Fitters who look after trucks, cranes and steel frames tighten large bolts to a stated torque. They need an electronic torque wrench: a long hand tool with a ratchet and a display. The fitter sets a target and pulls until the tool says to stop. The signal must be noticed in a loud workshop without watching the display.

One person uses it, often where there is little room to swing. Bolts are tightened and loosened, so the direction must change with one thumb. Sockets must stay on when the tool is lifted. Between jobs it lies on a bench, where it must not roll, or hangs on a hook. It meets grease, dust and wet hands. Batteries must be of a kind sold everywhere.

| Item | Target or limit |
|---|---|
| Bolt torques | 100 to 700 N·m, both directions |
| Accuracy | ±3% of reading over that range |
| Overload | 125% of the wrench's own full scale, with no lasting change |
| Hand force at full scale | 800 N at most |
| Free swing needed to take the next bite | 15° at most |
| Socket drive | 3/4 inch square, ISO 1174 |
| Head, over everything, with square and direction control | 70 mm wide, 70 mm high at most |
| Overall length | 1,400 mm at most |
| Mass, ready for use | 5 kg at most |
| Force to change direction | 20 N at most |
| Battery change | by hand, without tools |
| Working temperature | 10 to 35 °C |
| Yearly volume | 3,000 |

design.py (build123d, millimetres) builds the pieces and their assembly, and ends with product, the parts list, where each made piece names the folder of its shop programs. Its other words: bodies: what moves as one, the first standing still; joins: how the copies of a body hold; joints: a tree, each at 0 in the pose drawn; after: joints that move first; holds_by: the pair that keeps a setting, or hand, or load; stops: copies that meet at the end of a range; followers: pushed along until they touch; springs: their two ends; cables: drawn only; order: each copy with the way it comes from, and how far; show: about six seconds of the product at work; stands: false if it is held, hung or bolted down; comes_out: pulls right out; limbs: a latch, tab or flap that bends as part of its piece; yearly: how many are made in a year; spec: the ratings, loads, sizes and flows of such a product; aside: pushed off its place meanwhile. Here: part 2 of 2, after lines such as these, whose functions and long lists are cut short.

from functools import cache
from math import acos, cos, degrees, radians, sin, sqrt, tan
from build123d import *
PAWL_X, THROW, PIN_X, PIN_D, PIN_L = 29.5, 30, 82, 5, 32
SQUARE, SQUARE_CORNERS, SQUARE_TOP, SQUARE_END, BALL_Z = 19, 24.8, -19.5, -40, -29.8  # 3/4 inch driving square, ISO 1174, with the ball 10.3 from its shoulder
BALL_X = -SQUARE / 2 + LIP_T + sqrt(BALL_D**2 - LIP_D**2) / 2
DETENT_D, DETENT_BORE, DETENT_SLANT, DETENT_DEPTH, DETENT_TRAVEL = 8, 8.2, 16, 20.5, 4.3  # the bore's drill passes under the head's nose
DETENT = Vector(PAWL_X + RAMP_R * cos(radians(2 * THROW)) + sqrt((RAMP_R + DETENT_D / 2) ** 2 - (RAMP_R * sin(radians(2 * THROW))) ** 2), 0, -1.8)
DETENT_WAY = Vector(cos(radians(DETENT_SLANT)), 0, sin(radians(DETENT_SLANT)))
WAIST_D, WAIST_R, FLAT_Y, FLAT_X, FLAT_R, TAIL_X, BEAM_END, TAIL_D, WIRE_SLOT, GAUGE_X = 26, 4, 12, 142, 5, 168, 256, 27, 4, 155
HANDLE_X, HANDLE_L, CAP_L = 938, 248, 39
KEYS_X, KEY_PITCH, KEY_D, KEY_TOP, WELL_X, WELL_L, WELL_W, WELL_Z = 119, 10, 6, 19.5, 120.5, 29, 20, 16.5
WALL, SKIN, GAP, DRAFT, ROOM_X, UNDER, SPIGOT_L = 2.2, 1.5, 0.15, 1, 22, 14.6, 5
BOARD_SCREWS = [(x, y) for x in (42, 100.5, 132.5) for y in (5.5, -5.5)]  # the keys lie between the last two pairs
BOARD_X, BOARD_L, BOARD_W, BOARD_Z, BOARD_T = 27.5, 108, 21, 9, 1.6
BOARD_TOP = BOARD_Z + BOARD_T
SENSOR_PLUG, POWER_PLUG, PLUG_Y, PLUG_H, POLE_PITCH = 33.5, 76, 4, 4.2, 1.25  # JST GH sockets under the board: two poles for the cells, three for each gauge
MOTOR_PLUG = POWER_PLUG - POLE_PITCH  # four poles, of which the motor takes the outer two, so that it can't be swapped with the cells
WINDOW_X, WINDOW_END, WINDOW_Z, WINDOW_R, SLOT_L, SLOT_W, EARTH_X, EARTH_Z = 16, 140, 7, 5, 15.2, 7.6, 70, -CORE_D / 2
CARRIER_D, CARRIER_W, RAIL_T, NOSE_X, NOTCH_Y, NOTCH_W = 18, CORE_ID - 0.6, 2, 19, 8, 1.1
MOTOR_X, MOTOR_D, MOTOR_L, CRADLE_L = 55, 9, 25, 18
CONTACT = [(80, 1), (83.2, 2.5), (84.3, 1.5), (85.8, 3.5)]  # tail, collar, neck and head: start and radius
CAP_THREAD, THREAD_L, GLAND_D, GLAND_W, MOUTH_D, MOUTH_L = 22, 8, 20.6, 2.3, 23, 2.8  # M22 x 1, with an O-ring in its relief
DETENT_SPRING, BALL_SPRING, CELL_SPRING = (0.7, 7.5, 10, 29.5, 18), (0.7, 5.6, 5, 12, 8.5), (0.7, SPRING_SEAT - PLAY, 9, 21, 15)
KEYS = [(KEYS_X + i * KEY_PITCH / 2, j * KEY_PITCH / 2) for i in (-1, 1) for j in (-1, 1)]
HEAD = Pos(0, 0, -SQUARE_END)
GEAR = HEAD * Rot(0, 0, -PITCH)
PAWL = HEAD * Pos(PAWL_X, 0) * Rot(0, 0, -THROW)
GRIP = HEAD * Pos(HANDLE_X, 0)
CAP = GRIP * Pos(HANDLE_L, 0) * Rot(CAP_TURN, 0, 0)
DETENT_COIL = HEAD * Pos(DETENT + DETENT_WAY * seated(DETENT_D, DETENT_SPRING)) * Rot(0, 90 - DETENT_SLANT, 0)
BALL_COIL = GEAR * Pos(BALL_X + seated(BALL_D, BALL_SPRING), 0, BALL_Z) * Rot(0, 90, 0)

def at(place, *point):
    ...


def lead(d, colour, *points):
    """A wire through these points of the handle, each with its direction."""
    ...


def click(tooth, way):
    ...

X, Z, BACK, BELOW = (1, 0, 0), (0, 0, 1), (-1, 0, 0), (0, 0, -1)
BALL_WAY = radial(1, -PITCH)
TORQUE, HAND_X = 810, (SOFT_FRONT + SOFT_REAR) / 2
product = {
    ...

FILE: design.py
    "joints": [
        {"name": "drive", "type": "hinge", "on": "frame", "moves": "gear", "at": at(HEAD, 0, 0, 0), "axis": BELOW, "after": {"reverse": THROW}},
        # At other angles of the gear the lever stops short on a tooth, and the ball throws it home as the gear turns
        {"name": "reverse", "type": "hinge", "on": "frame", "moves": "pawl", "at": at(PAWL, 0, 0, 0), "axis": Z, "range": [0, 2 * THROW], "holds_by": ["Detent ball-1", "Pawl-1"]},
        {"name": "detent", "type": "slide", "on": "frame", "moves": "detent", "at": at(HEAD, DETENT), "axis": list(DETENT_WAY), "range": [0, DETENT_TRAVEL]},
        {"name": "socket ball", "type": "slide", "on": "gear", "moves": "socket ball", "at": at(GEAR, BALL_X, 0, BALL_Z), "axis": list(BALL_WAY), "range": [0, 1.3]},
        {"name": "cap", "type": "screw", "on": "frame", "moves": "cap", "at": at(CAP, 0, 0, 0), "axis": X, "pitch": 1, "range": [0, 360 * THREAD_L], "comes_out": True},
    ],
    "followers": [{"joint": "detent", "between": ["Detent ball-1", "Pawl-1"], "toward": -1}],

    "stops": [*[{"joint": "reverse", "at": end, "between": ["Pawl-1", "Gear-1"]} for end in (0, 2 * THROW)], {"joint": "socket ball", "at": 0, "between": ["Socket ball-1", "Ball retainer-1"]}],
    "limbs": [{"name": f"key {k}", "of": "Keypad-1", "box": [[x - KEY_D / 2, y - KEY_D / 2, BOARD_TOP + 1], [x + KEY_D / 2, y + KEY_D / 2, KEY_TOP + 1]],
               "at": at(GRIP, x - KEY_D / 2 - 1, y, UNDER), "axis": [0, 1, 0], "range": [0, 8]} for k, (x, y) in enumerate(KEYS, 1)],
    "springs": [{"copy": "Detent spring-1", "from": ["detent", at(DETENT_COIL, 0, 0, 0)], "to": ["frame", at(DETENT_COIL, 0, 0, DETENT_SPRING[4])]},
                {"copy": "Ball spring-1", "from": ["socket ball", at(BALL_COIL, 0, 0, 0)], "to": ["gear", at(BALL_COIL, 0, 0, BALL_SPRING[4])]}],
    # Each grey lead has three cores, is potted in its slot of the beam, and is pinched in the carrier's nose.
    # All leads end in latching plugs under the board, and have slack for lifting the panel
    # The current returns from the cells through spring, insert, core and tag to the black lead.
    "cables": [
        *[lead(1.2, "grey", ((GAUGE_X + 6 - HANDLE_X, s * (FLAT_Y + 0.7), 0), X), ((BEAM_END - HANDLE_X - 2, s * (FLAT_Y + 0.7), 0), X), ((BEAM_END - HANDLE_X + 12, s * NOTCH_Y, -3), X),
               ((NOSE_X - 4, s * NOTCH_Y, -4), X), ((NOSE_X + 1.5, s * NOTCH_Y, 0), Z), ((NOSE_X + 7, s * NOTCH_Y, 3), X), ((SENSOR_PLUG, s * PLUG_Y, BOARD_Z - PLUG_H), Z)) for s in (1, -1)],
        *[lead(0.8, colour, ((MOTOR_X + MOTOR_L / 2, k - 2, 0), X), ((MOTOR_PLUG + 1.5 * POLE_PITCH * k, -PLUG_Y, BOARD_Z - PLUG_H), Z)) for k, colour in ((1, "red"), (-1, "blue"))],
        lead(1, "red", ((CONTACT[0][0], 0, 0), BACK), ((POWER_PLUG - POLE_PITCH / 2, PLUG_Y, BOARD_Z - PLUG_H), Z)),
        lead(1, "black", ((EARTH_X, 6.5, EARTH_Z - 0.4), (0, 1, 0)), ((EARTH_X, 14.5, -2), Z), ((EARTH_X, 9.5, 8), (0, -1, 0)), ((EARTH_X + 1, 5.5, 3.5), BELOW), ((POWER_PLUG + POLE_PITCH / 2, PLUG_Y, BOARD_Z - PLUG_H), Z)),
    ],
    "order": [
        {"group": "gear", "steps": [{"put": ["Gear-1"]}, *[{"put": [copy], "from": list(-BALL_WAY), "travel": 20} for copy in ("Ball spring-1", "Socket ball-1", "Ball retainer-1")]]},
        {"group": "pawl", "steps": [{"put": ["Pawl-1"]}, {"put": ["Stem seal-1"], "from": Z, "travel": 10}]},
        {"group": "cover", "steps": [{"put": ["Cover-1"]}, {"put": ["Hub seal-1"], "from": Z, "travel": 10}]},
        # The head is packed with grease. A blade through the gear's pocket holds the ball back while the pawl goes in.
        {"group": "head", "steps": [
            {"put": ["Head-1"]}, {"put": ["Detent spring-1"], "from": list(-DETENT_WAY), "travel": 100}, {"put": ["Detent ball-1"], "from": list(-DETENT_WAY), "travel": 85},
            {"put": ["@pawl"], "from": BELOW, "travel": 35, "aside": {"Detent ball-1": list(DETENT_WAY * DETENT_TRAVEL)}}, {"put": ["@gear"], "from": BELOW, "travel": 30}, {"put": ["@cover"], "from": BELOW, "travel": 32},
            {"put": ["Cover screw-1", "Cover screw-2"], "from": Z, "travel": 35}, {"put": ["Lever-1"], "from": Z, "travel": 10}, {"put": ["Lever screw-1"], "from": Z, "travel": 15}]},
        # The greased shank is slid and turned in the head until the pin's holes meet.
        {"group": "sensor", "steps": [
            {"put": ["Beam-1"]}, {"put": ["Front ring-1"], "from": X, "travel": 125}, {"put": ["Strain gauge-1"], "from": [0, 1, 0], "travel": 10}, {"put": ["Strain gauge-2"], "from": [0, -1, 0], "travel": 10},
            {"put": ["@head"], "from": BACK, "travel": 50}, {"put": ["Head pin-1"], "from": Z, "travel": 35}]},
        # Soft grip and cell carrier aren't put on, but moulded in place over grip and contact
        {"group": "grip", "steps": [{"put": ["Grip-1"]}, {"put": ["Soft grip-1"], "from": BELOW, "travel": 35}]},
        {"group": "carrier", "steps": [{"put": ["Plus contact-1"]}, {"put": ["Cell carrier-1"], "from": BELOW, "travel": 20}, {"put": ["Vibration motor-1"], "from": Z, "travel": 10}]},
        {"group": "board", "steps": [{"put": ["Board-1"]}, {"put": ["Display-1"], "from": Z, "travel": 10}]},
        {"group": "panel", "steps": [{"put": ["Upper panel-1"]}, {"put": ["Lens-1"], "from": Z, "travel": 10}, {"put": ["Keypad-1"], "from": BELOW, "travel": 20}, {"put": ["@board"], "from": BELOW, "travel": 20},
                                     {"put": [f"Board screw-{k}" for k in range(1, len(BOARD_SCREWS) + 1)], "from": BELOW, "travel": 20}]},
        {"group": "cap", "steps": [{"put": ["Cap insert-1"]}, {"put": ["Cell spring-1"], "from": BACK, "travel": 18}, {"put": ["Cap-1"], "from": X, "travel": 12}, {"put": ["Cap seal-1"], "from": BACK, "travel": 15}]},
        {"put": ["Tube-1"]}, {"put": ["Core-1"], "from": X, "travel": 55}, {"put": ["@sensor"], "from": BACK, "travel": 125}, {"put": ["Beam screw-1", "Beam screw-2"], "from": BELOW, "travel": 15},
        {"put": ["Collar-1"], "from": X, "travel": 270}, {"put": ["@grip"], "from": X, "travel": 255}, {"put": ["@carrier"], "from": X, "travel": 235},
        {"put": ["Solder tag-1"], "from": BELOW, "travel": 15}, {"put": ["Tag screw-1"], "from": BELOW, "travel": 15},
        {"put": ["@panel"], "from": Z, "travel": 25}, {"put": ["Lower panel-1"], "from": BELOW, "travel": 25}, {"put": [f"Panel screw-{k}" for k in (1, 2, 3, 4)], "from": BELOW, "travel": 30},
        *[{"put": [f"Cell-{k}"], "from": X, "travel": 220 - 50 * k} for k in (1, 2, 3)], {"put": ["@cap"], "from": X, "travel": 15},
    ],
    "show": [{"move": {"key 1": 8}, "seconds": 0.2}, {"move": {"key 1": 0}, "seconds": 0.2}, {"light": True, "seconds": 0.4}, *[move for k in range(4) for move in click(k, 1)], {"move": {"reverse": 2 * THROW}, "seconds": 0.8}, *[move for k in range(4, 0, -1) for move in click(k, -1)]],
    "spec": {"size": [1255, 60, None], "grams": 4520, "volts": 4.5, "loads": [{"joint": "drive", "newton_metres": TORQUE},
             {"on": "Grip-1", "newtons": round(1000 * TORQUE / (HANDLE_X + HAND_X)), "way": [0, 1, 0], "at": at(GRIP, HAND_X, 0, 0)}]},
}
